Subject: Tilting tool pot for our disc magazines

We build disc magazines for vertical machining centres and need a tool pot for them, 60,000 a year. Each pot stores one BT40 holder (JIS B 6339) with a P40T pull stud (MAS 403, 45 degree shoulder). It lies level in store and swings 90 degrees, mouth down, at the change station.

Tools weigh up to 8 kg, with their centre of mass up to 100 mm in front of the gauge line. A hanging tool must be held with at least 1.5 times its weight, and the structure needs the same margin. The changer pulls tools straight out with 300 N at most and pushes them straight in with 200 N at most. It operates nothing else on the pot. A stored holder may turn no more than 1 degree either way. Its drive slot sits 65 degrees clockwise from the pivot's side, seen from the mouth.

The magazine exists, so these sizes are fixed, measured from the tool axis and back from the gauge line, which lies at the pot's mouth:
- pivot shaft 8 mm, at 54 and 78.5, in a bracket that takes 28 mm of width
- track roller 24 mm across and 16 wide, centred at 88 and 44
- upper stop pad, on the pivot's side, at 46 and about 6

Between its neighbours a pot may be 75 mm wide. Along the tool axis it may be 125 mm long over everything. To spare the disc drive, keep it under 350 g.

It works at -10 to 60 °C in coolant mist and some chips, and should last a million tool changes. Wearing pieces must be replaceable with hand tools.

Our plant is a plastics moulder with a small metal shop. Our moulds can have three slides at most, and we have nobody to load inserts by hand.

# The design

**What an 8 kg tool does to the pot**

For the tool's weight, the worst case is the level position. The centre of mass lies 100 + 78.5 = 178.5 mm beyond the pivot, so the moment is 80 N × 0.1785 m = 14.3 N m. The track pushes the roller square to the tool axis, at a lever of 78.5 − 44 = 34.5 mm, so the roller carries about 410 N. The pivot takes the difference, 330 N.

Inside the socket the overhanging tool presses on the mouth with 80 × 165 / 65 = 203 N and on the small end with 123 N. The taper's slope turns these into an outward push of 326 × 0.146 = 48 N. Hanging mouth down, the tool pulls with its full 80 N. With the margin of 1.5, the grip must therefore draw in with at least 120 N there, and with 140 N part of the way down.

**Where to hold the holder**

The changer's gripper needs the flange, which leaves the pull stud. A collet behind the stud would need an actuator to open it. The stud ends 100.4 mm behind the mouth. With a 9 mm key in front, the length limit leaves about 16 mm behind the stud, and the collet would also shut chips in at the rear. Sprung balls pressing radially on the 45 degree shoulder open by the changer's pull alone and leave the bore open.

Four 8 mm balls stand 90.2 mm behind the mouth. At rest they leave a circle of 10.4 mm round the stud's 10 mm neck. The 15 mm knob drives each out by 2.3 mm. Behind it they land on the shoulder about 0.75 mm short of their seats, so they keep pulling the holder home.

Each spring has 1.1 mm wire, 7.7 mm outside diameter and 5 active coils, which gives 10.4 N/mm. It is 14.4 mm free and 11.9 mm fitted. That makes 26 N empty, 34 N with a tool seated and 50 N as the knob passes. Four balls on a 45 degree shoulder draw in with 4 × 33.8 = 135 N.

Two balls would need 60 N each when seated and 76 N when open. The same spring, which already fills its hole, is solid at (14.4 − 7.7) × 10.4 = 70 N. With four balls the stress in the wire is 8 × 50 × 6.6 / (π × 1.1³) × 1.25 = 790 MPa.

The shoulder lets go at about 150 N without friction. Friction divides this by (1 − 2.41µ), giving 200 to 290 N for µ of 0.1 to 0.2. At µ = 0.41 the balls would lock, so their holes are packed with lithium grease.

**A steel ring inside a nylon body**

The body is injection moulded in PA6-GF30, with the key in one piece with it. About 200 g of the pot is nylon. Aluminium with the same walls would be 200 × 2.7 / 1.36 = 400 g, over the limit by itself. Phenolic is too brittle for the key, which would become a separate metal piece.

Nylon can't carry the balls, though. Each ball rests on a cone of 20 degrees a side whose contact circle is only 0.13 mm outside the bore at its nearest points, and nylon would wear away there. So the balls sit in a ring of 42CrMo4, turned, cross drilled, then hardened and tempered.

Moulding round the ring would mean loading it by hand. Instead it goes in from the rear onto a shoulder, which carries the tool: 300 N on about 105 mm² is 2.9 MPa. A DIN 472 circlip behind it takes the changer's push. A lug 2 mm high fits a notch in the ring and lines its holes up with the springs. A ring resting on top of the lug covers the circlip's groove, so it can't be assembled wrongly.

Each spring bears on an M10 × 8 set screw in the body, which sets the grip. The balls stand on the diagonals, because the arm covers one of the block's two flats and the other has 4.5 mm less depth. The thread ends 9 mm deep. A screw turned in too far stops there, with the open spring still 0.65 mm clear of solid.

**Thick shapes, thin walls**

A solid sleeve would be almost 15 mm thick near the small end of the taper and would sink. The taper therefore stands on twelve ribs, 3.2 mm wide at the mouth, inside a sleeve wall of 3.4 to 4 mm, a little more behind the key. The last 8 mm at the holder's small end stay whole, to take the 123 N from any side. The flutes between the ribs give chips somewhere to go.

The rear block, 65 mm across, is hollow up to a 3 mm bulkhead. A hub holds the ring, and two 3 mm ribs run out to each screw. They are 6.5 mm apart, so the hole drilled through them cages the 7.7 mm spring.

The key is 15.8 mm wide for a slot of 16.1. Its inner face is 23 mm from the axis, 0.4 mm clear of the slot's floor.

**An arm that ends in a fork**

An arm on one side of the roller would hold its pin at one end. In a 5.75 mm cheek the pin would pry with about 6 × 4,600 / (6 × 5.75²) = 140 MPa, and a cheek thick enough to resist would sink. A fork loads each hole with 205 / (6 × 5.5) = 6 MPa. Where the cheeks leave the crook, bending gives 410 × 28 / (2 × 5.6 × 18² / 6) = 19 MPa.

The arm's root is hollow, with a middle rib tied to the hub. The pivot shaft bears in both side walls and in this rib, at about 330 / (8 × 12) = 3.4 MPa.

The roller is moulded acetal on a headed, case-hardened pin with a DIN 471 circlip.

**What the mould and the jig each do**

The mould's halves part in the arm's plane. Three slides form the mouth, the rear and the fork, so these hollows carry 0.5 degree of draft and outside faces mostly 1 degree. The ring's socket is drafted too, and the ring is turned to the same taper.

The pivot and pin holes are reamed, the screw holes drilled and tapped, and the circlip's groove milled. The jig locates on the ring's socket and lug. Balls, set screws and both circlips are bought.

**Order of assembly**

1. Ring from the rear, turned until it drops over the lug, then its circlip.
2. Grease, ball, spring and set screw with thread lock, four times.
3. Roller into the fork, pin through, circlip on.
4. Pull out a master holder with a force gauge and set the screws. One turn of all four changes the grip by 62 N before friction.

**Check against the brief**

- Holding force: met for the hanging tool, 135 N, 1.7 times its weight. Part of the way down, at about 60 degrees, the weight and the taper's push add up to at most √(80² + 48²) = 93 N, which leaves 1.45 times: missed there. The screws must be set for 1.5 × 93 = 140 N. Pull-out then reaches about 300 N at µ = 0.2, so the grease must keep µ below that.
- Changer force of 300 N out and 200 N in: both to be tested, and by calculation the push-in is missed. Pull-out is 200 to 300 N by calculation if greased and set for 140 N, which leaves nothing in hand at the upper end. Push-in depends on the knob's front chamfer. At 45 degrees, like the shoulder, it takes the same 200 to 300 N, and a tool not pushed home can drop. Before release, the balls must be made to open within 200 N on the way in, with the grip still at least 140 N. The model doesn't have this easier push-in yet.
- Structural margin of 1.5: to be tested. The fork's inner corner is the worst place, at an estimated 45 MPa against about 100 for the moist nylon at room temperature. At 60 °C and after a million swings it bears less; if that is under 1.5 × 45 = 68 MPa, the corner's 0.8 mm radius must grow. The test must include the changer's pull: 300 N × 0.054 m = 16.2 N m about the pivot, more than the level tool's 14.3 N m.
- Holder's turning: met, 0.15 mm a side at 23 mm from the axis is about 0.4 degree either way, of 1 allowed. The key sits 65 degrees clockwise from the arm, as asked.
- Fixed magazine sizes: met as drawn, with the 8 mm pivot at 54 and 78.5, the 24 × 16 roller at 88 and 44 and the stop tab at 46 and 6.25. The arm's 28 mm needs a minus tolerance to turn in the bracket. The 90 degree swing is to be tested in the bracket.
- Width: met, 65 of 75 mm. Length: met, 113 of 125 mm with the key. Mass: met, 275 of 350 g.
- A million changes: to be tested, both the springs at 790 MPa and the wear of the nylon taper.
- -10 to 60 °C and coolant mist: to be tested, above all the nylon's stiffness when warm and wet.
- Hand-tool service: met, with circlip pliers and a hexagon key, plus the master holder and force gauge to reset the grip. A worn or cracked body is replaced whole.
- Three slides, no inserts: met.
- 60,000 a year: not shown. The metal shop's hours for the rings, pins, 240,000 springs and machined bodies must be worked out, and whatever exceeds them bought in.

These weak spots stay open:
- The level pot droops by an estimated 1 degree under the heaviest tool, before creep. If the magazine can't allow that, which is still to be asked, the arm must be stiffened.
- The grip depends on grease at each service; a trial in coolant mist must fix the interval. With the screws fully in, pull-out can reach 390 N, so they must be set by gauge.
- The flutes end at the bulkhead and empty only through the mouth. The rear hollows face upward while the pot hangs. If chips pack in a trial, the bulkhead needs openings.
- The wall thins to between 1.7 and 2 mm at the rear step, opposite the arm. If it cracks under load, the hollow there must shrink.

design.py (build123d, millimetres) builds the pieces and their assembly, and ends with product, the parts list, where each made piece names the folder of its shop programs. Its other words: bodies: what moves as one, the first standing still; joints: a tree, each at 0 in the pose drawn; flexible: thin and springy; stops: copies that meet at the end of a range; springs: their two ends; order: each copy with the way it comes from, and how far; show: about six seconds of the product at work; stands: false if it is held, hung or bolted down; part_of: the larger machine; carries: the load of its use; yearly: how many are made in a year; spec: the ratings, loads, sizes and flows of such a product; tolerances: datums, sizes and fits that matter, by piece.

FILE: design.py
from math import cos, radians, sin, sqrt, tan

from build123d import *


DRAFT, SLIDE_DRAFT = 1, 0.5
EDGE_R, LIGHT_R = 1.2, 0.6

# Body, in glass-filled nylon: z is the bore's axis, from the rear face to the mouth; the arm points to +x
LENGTH, SLEEVE_D = 104, 55.5
RIM_H, RIM_STEP = 2, 0.1  # seam round the mouth
BLOCK_D, BLOCK_FLATS, BLOCK_L, BLOCK_R, SHOULDER_SLOPE = 65, 56, 39, 1.5, 8
STEP_W, STEP_H = 1.5, 7  # the flat away from the arm is set back at the rear
KEY_ANGLE, KEY_H, KEY_R, KEY_ROOT_R = 65, 9, 2.5, 0.8
KEY_W, KEY_IN = 15.8, 23  # for the BT40 drive slot: 16.1 wide, floor 22.6 from the axis
TAB_X, TAB_Z, TAB_W, TAB_T, TAB_R, TAB_ROOT_R = 46, 95, 28, 5.5, 2, 0.8

# Socket for a BT40 holder (JIS B 6339), gauge line at the mouth
GAUGE_D, TAPER, TAPER_L, MOUTH_CHAMFER = 44.45, 7 / 24, 67, 0.5
STUD_ROOM_D = 22  # at the ring; it widens to clear the pull stud's collar of 23

# Forked arm
ARM_W, ARM_Z0, ARM_Z1 = 28, 14, 37
PIVOT_X, PIVOT_Z, PIVOT_D, PIVOT_SINK = 54, 25.5, 8, 8.8  # reamed, for the magazine's pivot shaft
ROLLER_X, ROLLER_Z, TIP_R = 88, 60, 8
OUTER_SLOPE, INNER_SLOPE = 61, 57
HEEL_R, CROOK_R, ROOT_R, BLEND_R = 9, 6, 4.5, 1.5
WEB_X, FORK_GAP = 62, 16.5  # the cheeks are under 6 thick, or the nylon would sink
MARK_X, MARK_Z, MARK_D, MARK_DEPTH = 78.5, 45, 10, 0.6

# Coring for even walls: the block is hollow from the rear up to a bulkhead, and beyond this the taper stands on ribs
WALL, CORE_R, BULKHEAD_Z, HOLLOW_D, HOLLOW_FLATS = 3, 0.8, 44, 60, 49.5
FLUTE_D, TAPER_RIBS, TAPER_RIB_W = 48.5, 12, 3.2  # at the mouth; the flutes between the ribs shed chips
YOKE_W, YOKE_GAP, YOKE_R = 12.5, 6.5, 27.5  # two ribs behind each plug carry its thread on, and cage the spring
ARM_POCKET_X, ARM_POCKET_Z, ARM_POCKET_W, ARM_POCKET_SINK = 59.5, 33, 19.5, 0.5
SPINE_Z, SPINE_W = 16, 3.5  # a rib down the arm's middle, tied to the hub: the shaft's third bearing

# Ball grip for the MAS 403 P40T pull stud with a 45 degree shoulder
KNOB_D, BALL_PLANE = 15, 90.2  # a seated stud holds the balls 0.7 off their seats, and 0.5 inside the knob's corner
BALL_D, BALL_COUNT, FIRST_BALL, BALL_CIRCLE = 8, 4, 45, 10.4  # the circle that the balls leave round the stud's neck of 10
BALL_HOLE, SEAT_ANGLE = 8.2, 20  # each hole ends in a cone that stops its ball; all four are packed with lithium grease
SPRING_D, SPRING_WIRE, SPRING_COILS, SPRING_FREE = 7.7, 1.1, 5, 14.4  # they draw a stud home with 130 N; greased, it goes at 200 to 290 N

# The ring goes in from the rear, onto a shoulder that bears the tool; a lug sets its holes in line with the plugs
SOCKET_D, RING_PLAY, RING_BORE, RING_L, RING_CHAMFER = 26, 0.1, 15.4, 20, 0.3
LEAD_D, LEAD_ANGLE = 20, 30  # cone that guides the stud in
NOTCH_W, NOTCH_L, NOTCH_R = 3, 4, 11.2
LUG_W, LUG_H, LUG_R = 2.9, 2, 11.5
SLOT_D, SLOT_W = 27.2, 1.3  # DIN 472, for a bore of 26
RETAINER_T, RETAINER_BACK, RETAINER_LUG, RETAINER_LUG_W, RETAINER_GAP, RETAINER_HOLE = 1.2, 2.8, 4.7, 4, 5.3, 2

# Plugs: ISO 4026 set screws that set the grip. The block has room for 0.8 d of thread, which carries only the spring's 50 N
PLUG_D, PLUG_PITCH, PLUG_SOCKET, PLUG_CHAMFER, PLUG_TOP, PLUG_SINK = 10, 1.5, 5, 0.6, 32, 11
PLUG_L, PLUG_POINT = 8, 7  # the spring's end coil stands on the flat point
TAP_DEPTH = 9  # the thread's end stops a plug while the open ball's spring is still clear of solid

# Roller and its pin
ROLLER_D, ROLLER_W, ROLLER_WALL = 24, 16, 2.5
ROLLER_BORE, ROLLER_SINK, ROLLER_WEB = 6.2, 7.2, 2  # it runs on its pin in lithium grease
ROLLER_RIBS, ROLLER_RIB_T, ROLLER_RIB_DROP = 8, 1.5, 1
HEAD_D, HEAD_H, PIN_L, PIN_CHAMFER = 10, 2, 30.5, 0.4
PIN_HOLE, PIN_PLAY, PIN_SINK, NECK_R = 6, 0.04, 7, 0.5
GROOVE_D, GROOVE_W, GROOVE_AT = 5.7, 0.8, ARM_W + 0.3  # DIN 471, for a shaft of 6
CLIP_T, CLIP_BACK, CLIP_LUG, CLIP_LUG_W, CLIP_GAP, CLIP_HOLE = 0.7, 1.3, 2.7, 2.4, 1.5, 1.2

BALL_Z = LENGTH - BALL_PLANE
BALL_ANGLES = [FIRST_BALL + k * 360 / BALL_COUNT for k in range(BALL_COUNT)]
BALL_R = (BALL_CIRCLE + BALL_D) / 2  # the ball's centre, at rest on its seat
BALL_OPEN = (KNOB_D + BALL_D) / 2 - BALL_R  # as the knob passes
BALL_TRAVEL = (RING_BORE + BALL_D) / 2 - BALL_R  # flush with the bore: no stud can push it further
SPRING_R = BALL_R + sqrt(BALL_D**2 - (SPRING_D - 2 * SPRING_WIRE) ** 2) / 2  # the ball nests in the end coil
SPRING_L = PLUG_TOP - PLUG_L - SPRING_R
SEAT_APEX = BALL_R - BALL_D / 2 / sin(radians(SEAT_ANGLE))
SEAT_R = SEAT_APEX + BALL_HOLE / 2 / tan(radians(SEAT_ANGLE))
LEAD_L = (LEAD_D - RING_BORE) / 2 / tan(radians(LEAD_ANGLE))
RING_Z0, RING_Z1 = BALL_Z - RING_L / 2, BALL_Z + RING_L / 2
RING_D = SOCKET_D - RING_PLAY
RING_NOSE_D = RING_D - 2 * RING_L * tan(radians(SLIDE_DRAFT))
TAP_DRILL = PLUG_D - PLUG_PITCH
PIN_D = PIN_HOLE - PIN_PLAY
SEAM_Z = LENGTH - RIM_H

UP = (Align.CENTER, Align.CENTER, Align.MIN)
DOWN = (Align.CENTER, Align.CENTER, Align.MAX)
OUTWARD, INWARD = (Align.MIN, Align.CENTER), (Align.MAX, Align.CENTER)


def lean(height, angle=DRAFT):
    return height * tan(radians(angle))


def taper_r(z):
    return (GAUGE_D - TAPER * (LENGTH - z)) / 2


def spot(angle, r, z=BALL_Z):
    return [r * cos(radians(angle)), r * sin(radians(angle)), z]


def on_pin(y):
    return Location((ROLLER_X, y, ROLLER_Z), (90, 0, 0))


def radial(angle, r=0, z=BALL_Z):
    """A place on a ball's hole, with its z pointing outward."""
    return Rot(0, 0, angle) * Location((r, 0, z), (0, 90, 0))


def flank(side, slope, z):
    """The arm's outer (1) or inner (-1) flank: where it passes height z, and where it meets the round tip."""
    angle = radians(slope)
    x, top = ROLLER_X + side * TIP_R * sin(angle), ROLLER_Z - side * TIP_R * cos(angle)
    return (x - (top - z) / tan(angle), z), (x, top)


def barrel():
    """Sleeve and rear block, with the block's two flats and the step in one of them."""
    block, sleeve, flat = BLOCK_D / 2, SLEEVE_D / 2, BLOCK_FLATS / 2
    neck = BLOCK_L + lean(block - sleeve, SHOULDER_SLOPE)
    with BuildPart() as part:
        with BuildSketch(Plane.XZ) as profile:
            Polygon((0, 0), (block, 0), (block, BLOCK_L), (sleeve, neck), (sleeve, SEAM_Z), (0, SEAM_Z), align=None)
            fillet(profile.vertices().group_by(Axis.X)[-1] + [profile.vertices().sort_by_distance((sleeve, neck))[0]], BLOCK_R)
        revolve()
        with BuildSketch(Plane.XZ):
            Polygon((STEP_W - flat, -STEP_H), (flat, -STEP_H), (flat, LENGTH), (-flat, LENGTH), (-flat, STEP_H + STEP_W), (STEP_W - flat, STEP_H), align=None)
        extrude(amount=BLOCK_D, both=True, taper=DRAFT, mode=Mode.INTERSECT)
    return part.part


def arm():
    """The cranked arm, still solid, with the round recess in its near cheek."""
    root, foot, toe = BLOCK_FLATS / 2 - ROOT_R, BLOCK_FLATS / 2 - LIGHT_R, ARM_Z0 - 2 * ROOT_R
    (heel, outer), (crook, inner) = flank(1, OUTER_SLOPE, ARM_Z0), flank(-1, INNER_SLOPE, ARM_Z1)
    with BuildPart() as part:
        with BuildSketch(Plane.XZ) as outline:
            with BuildLine():
                Polyline(inner, crook, (root, ARM_Z1), (root, toe), (foot, toe), (foot, ARM_Z0), heel, outer)
                ThreePointArc(outer, (ROLLER_X, ROLLER_Z + TIP_R), inner)
            make_face()
            for corner, radius in ((heel, HEEL_R), (crook, CROOK_R), ((foot, ARM_Z0), ROOT_R)):
                fillet(outline.vertices().sort_by_distance(corner)[0], radius)
        extrude(amount=ARM_W / 2, taper=DRAFT)
        fillet(part.faces().sort_by(Axis.Y)[0].edges(), EDGE_R)
        mirror(about=Plane.XZ)
        with Locations(Plane.XZ.offset(ARM_W / 2) * Pos(MARK_X, MARK_Z)):
            Cylinder(MARK_D / 2, MARK_DEPTH, align=DOWN, mode=Mode.SUBTRACT)
    return part.part


def tab():
    """The flat stop tab near the mouth."""
    with BuildPart() as part:
        with BuildSketch(Plane.XZ):
            with Locations((0, TAB_Z)):
                Rectangle(TAB_X, TAB_T, align=Align.MIN)
        extrude(amount=TAB_W / 2, taper=DRAFT)
        fillet(part.faces().sort_by(Axis.Y)[0].edges().sort_by(Axis.X)[-1], TAB_R)
        fillet(part.faces().sort_by(Axis.Y)[0].edges().filter_by(Axis.X), LIGHT_R)
        mirror(about=Plane.XZ)
    return part.part


def rim():
    """The mouth's end, beyond the seam, with the key."""
    with BuildPart() as part:
        with BuildSketch(Plane.XY.offset(SEAM_Z)):
            Circle(SLEEVE_D / 2 - RIM_STEP)
        extrude(amount=RIM_H + KEY_H, taper=SLIDE_DRAFT)
        with BuildPart(mode=Mode.INTERSECT):
            Cylinder(SLEEVE_D, LENGTH, align=UP)
            with BuildSketch(Plane.XY.offset(LENGTH)):
                with PolarLocations(KEY_IN, 1, -KEY_ANGLE):
                    Rectangle(KEY_W, KEY_W, align=OUTWARD)
            extrude(amount=KEY_H, taper=SLIDE_DRAFT)
        fillet(part.faces().sort_by(Axis.Z)[-1].edges().sort_by(SortBy.LENGTH)[:2], KEY_R)
        fillet(part.faces().filter_by(Plane.XY).sort_by(Axis.Z)[1].edges().sort_by(SortBy.LENGTH)[:2], KEY_ROOT_R)
        fillet(part.faces().filter_by(Plane.XY).sort_by(Axis.Z)[1].edges().sort_by(SortBy.LENGTH)[-1], LIGHT_R)
    return part.part


def outside():
    """The body before any hollow or hole."""
    with BuildPart() as part:
        add([barrel(), tab()])
        sleeve = part.faces().filter_by(GeomType.CYLINDER).sort_by(SortBy.AREA)[-1]
        tab_root = sleeve.edges().filter_by_position(Axis.Z, TAB_Z - EDGE_R, SEAM_Z - EDGE_R)
        fillet(tab_root.filter_by(lambda edge: edge.length > EDGE_R and abs(edge.center().Y) > EDGE_R), TAB_ROOT_R)
        pot, lever = part.part, arm()
        add(lever)
        fillet(new_edges(pot, lever, combined=part.part), BLEND_R)
        add(rim())
    return part.part


def socket():
    """The flutes, the taper and the room for the pull stud. The key's inner face runs on down its flute, so that its root has no notch."""
    with BuildPart() as room:
        with BuildSketch(Plane.XY.offset(LENGTH)):
            Circle(FLUTE_D / 2)
            with PolarLocations(KEY_IN, 1, -KEY_ANGLE):
                Rectangle(KEY_W, KEY_W, align=OUTWARD, mode=Mode.SUBTRACT)
            with PolarLocations(0, TAPER_RIBS, 180 / TAPER_RIBS - KEY_ANGLE):
                Rectangle(FLUTE_D, TAPER_RIB_W, align=OUTWARD, mode=Mode.SUBTRACT)
        extrude(amount=BULKHEAD_Z + WALL - LENGTH, taper=SLIDE_DRAFT)
        fillet(room.edges().filter_by_position(Axis.Z, 0, SEAM_Z), CORE_R)
        with BuildSketch(Plane.XZ):
            Polygon((0, RING_Z1), (STUD_ROOM_D / 2, RING_Z1), *[(taper_r(z), z) for z in (LENGTH - TAPER_L, LENGTH - MOUTH_CHAMFER)],
                    (GAUGE_D / 2 + MOUTH_CHAMFER, LENGTH), (0, LENGTH), align=None)
        revolve()
    return room.part


def hollows():
    """The block's hollows round the hub, between the four yokes; beyond the shoulder they keep within the sleeve."""
    with BuildPart() as rooms:
        with BuildSketch():
            Circle(HOLLOW_D / 2)
            with Locations((BLOCK_FLATS / 2 - WALL, 0)):
                Rectangle(HOLLOW_FLATS, BLOCK_D, align=INWARD, mode=Mode.INTERSECT)
            with PolarLocations(0, BALL_COUNT, FIRST_BALL):
                Rectangle(BLOCK_D, YOKE_W, align=OUTWARD, mode=Mode.SUBTRACT)
                Rectangle(YOKE_R, YOKE_GAP, align=OUTWARD)
            Rectangle(BLOCK_D, WALL, align=OUTWARD, mode=Mode.SUBTRACT)
            Circle(SOCKET_D / 2 + WALL, mode=Mode.SUBTRACT)
        extrude(amount=BULKHEAD_Z, taper=SLIDE_DRAFT)
        fillet(rooms.edges().filter_by_position(Axis.Z, WALL, LENGTH), CORE_R)
        with BuildSketch(Plane.XZ) as shoulder:
            with Locations((FLUTE_D / 2, BLOCK_L - WALL)):
                Trapezoid(BLOCK_D, BLOCK_L, 90 + DRAFT, 90, align=Align.MIN)
            fillet(shoulder.vertices(), CORE_R)
        revolve(mode=Mode.SUBTRACT)
    return rooms.part


def arm_pocket():
    """The hollow in the arm's root, either side of the spine."""
    with BuildPart() as room:
        with BuildSketch():
            with Locations((ARM_POCKET_X, 0)):
                Rectangle(ARM_POCKET_X - BLOCK_FLATS / 2 + ARM_POCKET_SINK, ARM_POCKET_W, align=INWARD)
        extrude(amount=ARM_POCKET_Z, taper=SLIDE_DRAFT)
        with BuildSketch(Plane.XY.offset(SPINE_Z)):
            Rectangle(WEB_X, SPINE_W, align=OUTWARD)
        extrude(amount=ARM_Z1, taper=-SLIDE_DRAFT, mode=Mode.SUBTRACT)
        fillet(room.edges().filter_by_position(Axis.Z, SPINE_Z + LIGHT_R, ARM_Z1), CORE_R)
    return room.part


def ring_socket():
    """The drafted room for the ball ring, with the lug on its shoulder."""
    with BuildPart() as room:
        Cone(SOCKET_D / 2 + lean(RING_Z0, SLIDE_DRAFT), SOCKET_D / 2 - lean(RING_L, SLIDE_DRAFT), RING_Z1, align=UP)
        with BuildSketch(Plane.XY.offset(RING_Z1)):
            with PolarLocations(LUG_R, 1, FIRST_BALL):
                Rectangle(WALL, LUG_W, align=OUTWARD)
        extrude(amount=-LUG_H, taper=DRAFT, mode=Mode.SUBTRACT)
    return room.part


def fork_gap(reach=ROLLER_X + ROLLER_D):
    with BuildPart() as gap:
        with BuildSketch(Plane.YZ.offset(WEB_X)):
            with Locations((0, ARM_Z0 - WALL)):
                Rectangle(FORK_GAP, ROLLER_Z + ROLLER_D - ARM_Z0, align=(Align.CENTER, Align.MIN))
        extrude(amount=reach - WEB_X, taper=-SLIDE_DRAFT)
        fillet(gap.edges().group_by(Axis.X)[0].filter_by(Axis.Z), CORE_R)
    return gap.part


def make_body():
    with BuildPart() as body:
        add(outside())
        add([socket(), hollows(), arm_pocket(), ring_socket(), fork_gap()], mode=Mode.SUBTRACT)
        with Locations((0, 0, RING_Z0)):
            Cylinder(SLOT_D / 2, SLOT_W, align=DOWN, mode=Mode.SUBTRACT)
        with Locations(*[Location((PIVOT_X, side * ARM_W / 2, PIVOT_Z), (-90 * side, 0, 0)) for side in (-1, 1)]):
            CounterSinkHole(PIVOT_D / 2, PIVOT_SINK / 2, ARM_W, 90)
        with Locations(on_pin(-ARM_W / 2)):
            CounterSinkHole(PIN_HOLE / 2, PIN_SINK / 2, ARM_W, 90)
        with Locations(*[radial(angle, BLOCK_D / 2) for angle in BALL_ANGLES]):
            Cylinder(TAP_DRILL / 2, BLOCK_D / 2, align=DOWN, mode=Mode.SUBTRACT)
            CounterSinkHole(PLUG_D / 2, PLUG_SINK / 2, TAP_DEPTH, 90)
    return body.part


def make_ball_ring():
    """Tapered outside like its socket; the lead-in end is up."""
    bore, end = RING_BORE / 2, RING_L / 2
    with BuildPart() as seat:
        with BuildSketch(Plane.XZ):
            Polygon((0, SEAT_APEX), (BALL_HOLE / 2, SEAT_R), (BALL_HOLE / 2, RING_D), (0, RING_D), align=None)
        revolve()
    with BuildPart() as ring:
        with BuildSketch(Plane.XZ) as profile:
            Polygon((bore, -end), (RING_D / 2, -end), (RING_NOSE_D / 2, end), (LEAD_D / 2, end), (bore, end - LEAD_L), align=None)
            chamfer(profile.vertices().group_by(Axis.Y)[0] + [profile.vertices().sort_by_distance((RING_D, end))[0]], RING_CHAMFER)
        revolve()
        with Locations(*[radial(angle - FIRST_BALL, z=0) for angle in BALL_ANGLES]):
            add(seat.part, mode=Mode.SUBTRACT)
        with BuildSketch(Plane.YZ.offset(NOTCH_R) * Pos(0, end)):
            SlotOverall(2 * NOTCH_L, NOTCH_W, rotation=90)
        extrude(amount=WALL, mode=Mode.SUBTRACT)
    return ring.part


def make_bore_circlip():
    outer, across = SLOT_D / 2, (RETAINER_GAP + RETAINER_LUG_W) / 2
    with BuildPart() as clip:
        with BuildSketch():
            Circle(outer)
            with Locations((0, -0.2 * RETAINER_BACK)):
                Circle(outer - 0.8 * RETAINER_BACK, mode=Mode.SUBTRACT)
            with Locations((0, -outer / 2)):
                Rectangle(RETAINER_GAP + 2 * RETAINER_LUG_W, outer, align=(Align.CENTER, Align.MAX))
            Circle(outer, mode=Mode.INTERSECT)
            Circle(outer - RETAINER_LUG, mode=Mode.SUBTRACT)
            Rectangle(RETAINER_GAP, SLOT_D, align=(Align.CENTER, Align.MAX), mode=Mode.SUBTRACT)
            with Locations(*[(x, -sqrt((outer - RETAINER_LUG + RETAINER_HOLE) ** 2 - across**2)) for x in (-across, across)]):
                Circle(RETAINER_HOLE / 2, mode=Mode.SUBTRACT)
        extrude(amount=RETAINER_T)
    return clip.part


def make_ball():
    with BuildPart() as ball:
        Sphere(BALL_D / 2)
    return ball.part


def make_ball_spring():
    with BuildPart() as spring:
        Cylinder(SPRING_D / 2, SPRING_L, align=UP)
        Hole(SPRING_D / 2 - SPRING_WIRE)
    return spring.part


def make_plug():
    with BuildPart() as plug:
        Cylinder(PLUG_D / 2, PLUG_L, align=DOWN)
        chamfer(plug.edges().sort_by(Axis.Z)[0], (PLUG_D - PLUG_POINT) / 2)
        chamfer(plug.edges().sort_by(Axis.Z)[-1], PLUG_CHAMFER)
        with BuildSketch():
            RegularPolygon(PLUG_SOCKET / 2, 6, major_radius=False)
        extrude(amount=-PLUG_L / 2, mode=Mode.SUBTRACT)
    return plug.part


def make_roller():
    face, rim_in, hub = ROLLER_W / 2, ROLLER_D / 2 - ROLLER_WALL, ROLLER_BORE / 2 + ROLLER_WALL
    with BuildPart() as hollow:
        with BuildSketch(Plane.XZ):
            with Locations(((rim_in + hub) / 2, face)):
                Trapezoid(rim_in - hub, face - ROLLER_WEB / 2, 90 - DRAFT, rotation=180, align=(Align.CENTER, Align.MIN))
        revolve()
        for k in range(ROLLER_RIBS // 2):
            with BuildSketch(Plane.XY.offset(face - ROLLER_RIB_DROP)):
                Rectangle(ROLLER_D, ROLLER_RIB_T, rotation=k * 360 / ROLLER_RIBS)
            extrude(amount=-face, taper=-DRAFT, mode=Mode.SUBTRACT)
        fillet(hollow.edges().filter_by_position(Axis.Z, 0, face - 2 * ROLLER_RIB_DROP), LIGHT_R)
        mirror(about=Plane.XY)
    with BuildPart() as roller:
        Cylinder(ROLLER_D / 2, ROLLER_W)
        fillet(roller.edges().filter_by(GeomType.CIRCLE), LIGHT_R)
        add(hollow.part, mode=Mode.SUBTRACT)
        with Locations(Location((0, 0, face)), Location((0, 0, -face), (180, 0, 0))):
            CounterSinkHole(ROLLER_BORE / 2, ROLLER_SINK / 2, ROLLER_W, 90)
    return roller.part


def make_roller_pin():
    with BuildPart() as pin:
        Cylinder(HEAD_D / 2, HEAD_H, align=UP)
        Cylinder(PIN_D / 2, PIN_L, align=DOWN)
        circles = pin.edges().filter_by(GeomType.CIRCLE).sort_by(Axis.Z)
        chamfer([circles[0], circles[-1]], PIN_CHAMFER)
        fillet(pin.edges().filter_by(GeomType.CIRCLE).filter_by_position(Axis.Z, -NECK_R, NECK_R).sort_by(SortBy.RADIUS)[0], NECK_R)
        with BuildSketch(Plane.XY.offset(-GROOVE_AT)):
            Circle(PIN_HOLE)
            Circle(GROOVE_D / 2, mode=Mode.SUBTRACT)
        extrude(amount=-GROOVE_W, mode=Mode.SUBTRACT)
    return pin.part


def make_circlip():
    inner, across = GROOVE_D / 2, (CLIP_GAP + CLIP_LUG_W) / 2
    with BuildPart() as clip:
        with BuildSketch():
            with Locations((0, 0.2 * CLIP_BACK)):
                Circle(inner + 0.8 * CLIP_BACK)
            with Locations((0, -0.6 * inner)):
                Rectangle(CLIP_GAP + 2 * CLIP_LUG_W, 2 * CLIP_LUG, align=(Align.CENTER, Align.MAX))
            Circle(inner + CLIP_LUG, mode=Mode.INTERSECT)
            Circle(inner, mode=Mode.SUBTRACT)
            Rectangle(CLIP_GAP, GROOVE_D + CLIP_LUG, align=(Align.CENTER, Align.MAX), mode=Mode.SUBTRACT)
            with Locations(*[(x, -sqrt((inner + CLIP_LUG - CLIP_HOLE) ** 2 - across**2)) for x in (-across, across)]):
                Circle(CLIP_HOLE / 2, mode=Mode.SUBTRACT)
        extrude(amount=CLIP_T)
    return clip.part


if __name__ == "__main__":
    ball, spring, plug = make_ball(), make_ball_spring(), make_plug()
    assembly = Compound(children=[
        Location((0, 0, 0)) * make_body(),  # Body-1
        Location((0, 0, BALL_Z), (0, 0, FIRST_BALL)) * make_ball_ring(),  # Ball ring-1
        Location((0, 0, RING_Z0 - RETAINER_T)) * make_bore_circlip(),  # Bore circlip-1
        *[radial(angle, BALL_R) * ball for angle in BALL_ANGLES],  # Ball
        *[radial(angle, SPRING_R) * spring for angle in BALL_ANGLES],  # Ball spring
        *[radial(angle, PLUG_TOP) * plug for angle in BALL_ANGLES],  # Set screw, thread lock
        on_pin(0) * make_roller(),  # Roller-1
        on_pin(-ARM_W / 2) * make_roller_pin(),  # Roller pin-1
        on_pin(GROOVE_AT + CLIP_T - ARM_W / 2) * make_circlip(),  # Circlip-1
    ])

BALLS = list(enumerate(BALL_ANGLES, 1))
SCREW = "Set screw, thread lock"
PIVOT_BORE = [PIVOT_X - PIVOT_D / 2, ARM_W / 2 - WALL, PIVOT_Z]
TOOL_N, PULL_OUT_N, PUSH_IN_N = 80, 300, 200  # a tool of 8 kg; the changer's pull and its push
TRACK_N, MOUTH_N = 410, 300

product = {
    "name": "BT40 tool magazine pot",
    "yearly": 60000,
    "part_of": "disc tool magazine of a machining centre",
    "stands": False,  # in use it hangs by its pivot hole
    "pieces": {
        "Body": {"folder": "body", "material": "PA6-GF30", "finish": "#4a4a48 plastic"},
        "Ball ring": {"folder": "ball_ring", "material": "alloy steel 42CrMo4", "finish": "blackened steel"},
        "Bore circlip": {"bought": "bore circlip DIN 472 26 x 1.2, groove 27.2 x 1.3", "material": "spring steel",
                         "finish": "blackened spring steel", "grams": 1.593, "flexible": True},
        "Ball": {"bought": f"BALL {BALL_D}"},
        "Ball spring": {"folder": "ball_spring", "material": "spring steel", "finish": "blackened steel"},
        SCREW: {"bought": f"ISO4026 M{PLUG_D}x{PLUG_L}", "finish": "blackened steel"},  # never tightened: the thread lock keeps its setting
        "Roller": {"folder": "roller", "material": "acetal (POM)", "finish": "#38393b plastic"},
        "Roller pin": {"folder": "roller_pin", "material": "case-hardening steel 16MnCr5", "finish": "blackened steel"},
        "Circlip": {"bought": "shaft circlip DIN 471 6 x 0.7, groove 5.7 x 0.8", "material": "spring steel",
                    "finish": "blackened spring steel", "grams": 0.143, "flexible": True},
    },
    "bodies": {"pot": ["Body-1"], "roller": ["Roller-1"], **{f"ball {n}": [f"Ball-{n}"] for n, _ in BALLS}},
    "joints": [
        {"name": "roller", "type": "hinge", "on": "pot", "moves": "roller", "at": [ROLLER_X, 0, ROLLER_Z], "axis": [0, 1, 0]},
        *[{"name": f"ball {n}", "type": "slide", "on": "pot", "moves": f"ball {n}", "at": spot(angle, BALL_R), "axis": spot(angle, 1, 0),
           "range": [0, BALL_TRAVEL]} for n, angle in BALLS],
    ],
    "stops": [{"joint": f"ball {n}", "at": 0, "between": [f"Ball-{n}", "Ball ring-1"]} for n, _ in BALLS],
    "springs": [{"copy": f"Ball spring-{n}", "from": [f"ball {n}", spot(angle, SPRING_R)], "to": ["pot", spot(angle, SPRING_R + SPRING_L)]}
                for n, angle in BALLS],
    "order": [
        {"put": ["Body-1"]},
        {"put": ["Ball ring-1"], "from": [0, 0, -1], "travel": 30},
        {"put": ["Bore circlip-1"], "from": [0, 0, -1], "travel": 10},
        *[{"put": [f"{name}-{n}"], "from": spot(angle, 1, 0), "travel": 30} for n, angle in BALLS for name in ("Ball", "Ball spring", SCREW)],
        {"put": ["Roller-1"], "from": [1, 0, 0], "travel": 30},
        {"put": ["Roller pin-1"], "from": [0, -1, 0], "travel": 40},
        {"put": ["Circlip-1"], "from": [0, 1, 0], "travel": 10},
    ],
    "show": [
        {"move": {f"ball {n}": BALL_OPEN for n, _ in BALLS}, "seconds": 0.8},
        {"move": {f"ball {n}": 0 for n, _ in BALLS}, "seconds": 0.4},
        {"move": {"roller": 750}, "seconds": 3.5, "steady": True},
        {"move": {f"ball {n}": BALL_OPEN for n, _ in BALLS}, "seconds": 0.8},
        {"move": {f"ball {n}": 0 for n, _ in BALLS}, "seconds": 0.4},
    ],
    "carries": [{"on": ["Ball ring-1"], "newtons": TOOL_N, "way": [0, 0, 1]}],  # hanging mouth down, through the balls
    "tolerances": {"Body": {"datums": [[-LUG_R, 0, RING_Z1], [0, 0, BALL_Z], PIVOT_BORE], "features": [{"at": PIVOT_BORE, "size": "H9"}]}},
    "spec": {
        "mates": [["Body-1", "BT40 spindle", [0, 0, LENGTH], [0, 0, 1]]],
        "loads": [{"on": "Ball ring-1", "newtons": PULL_OUT_N, "way": [0, 0, 1], "at": spot(FIRST_BALL, BALL_R)},
                  {"on": "Ball ring-1", "newtons": PUSH_IN_N, "way": [0, 0, -1], "at": spot(FIRST_BALL, BALL_R)},
                  {"on": "Roller-1", "newtons": TRACK_N, "way": [1, 0, 0], "at": [ROLLER_X - ROLLER_D / 2, 0, ROLLER_Z]},
                  {"on": "Body-1", "newtons": MOUTH_N, "way": [-1, 0, 0], "at": [-GAUGE_D / 2, 0, SEAM_Z]}],
        "size": [BLOCK_FLATS / 2 + ROLLER_X + ROLLER_D / 2, BLOCK_D, LENGTH + KEY_H],
        "grams": 275,
        "celsius": [-10, 60],
    },
}
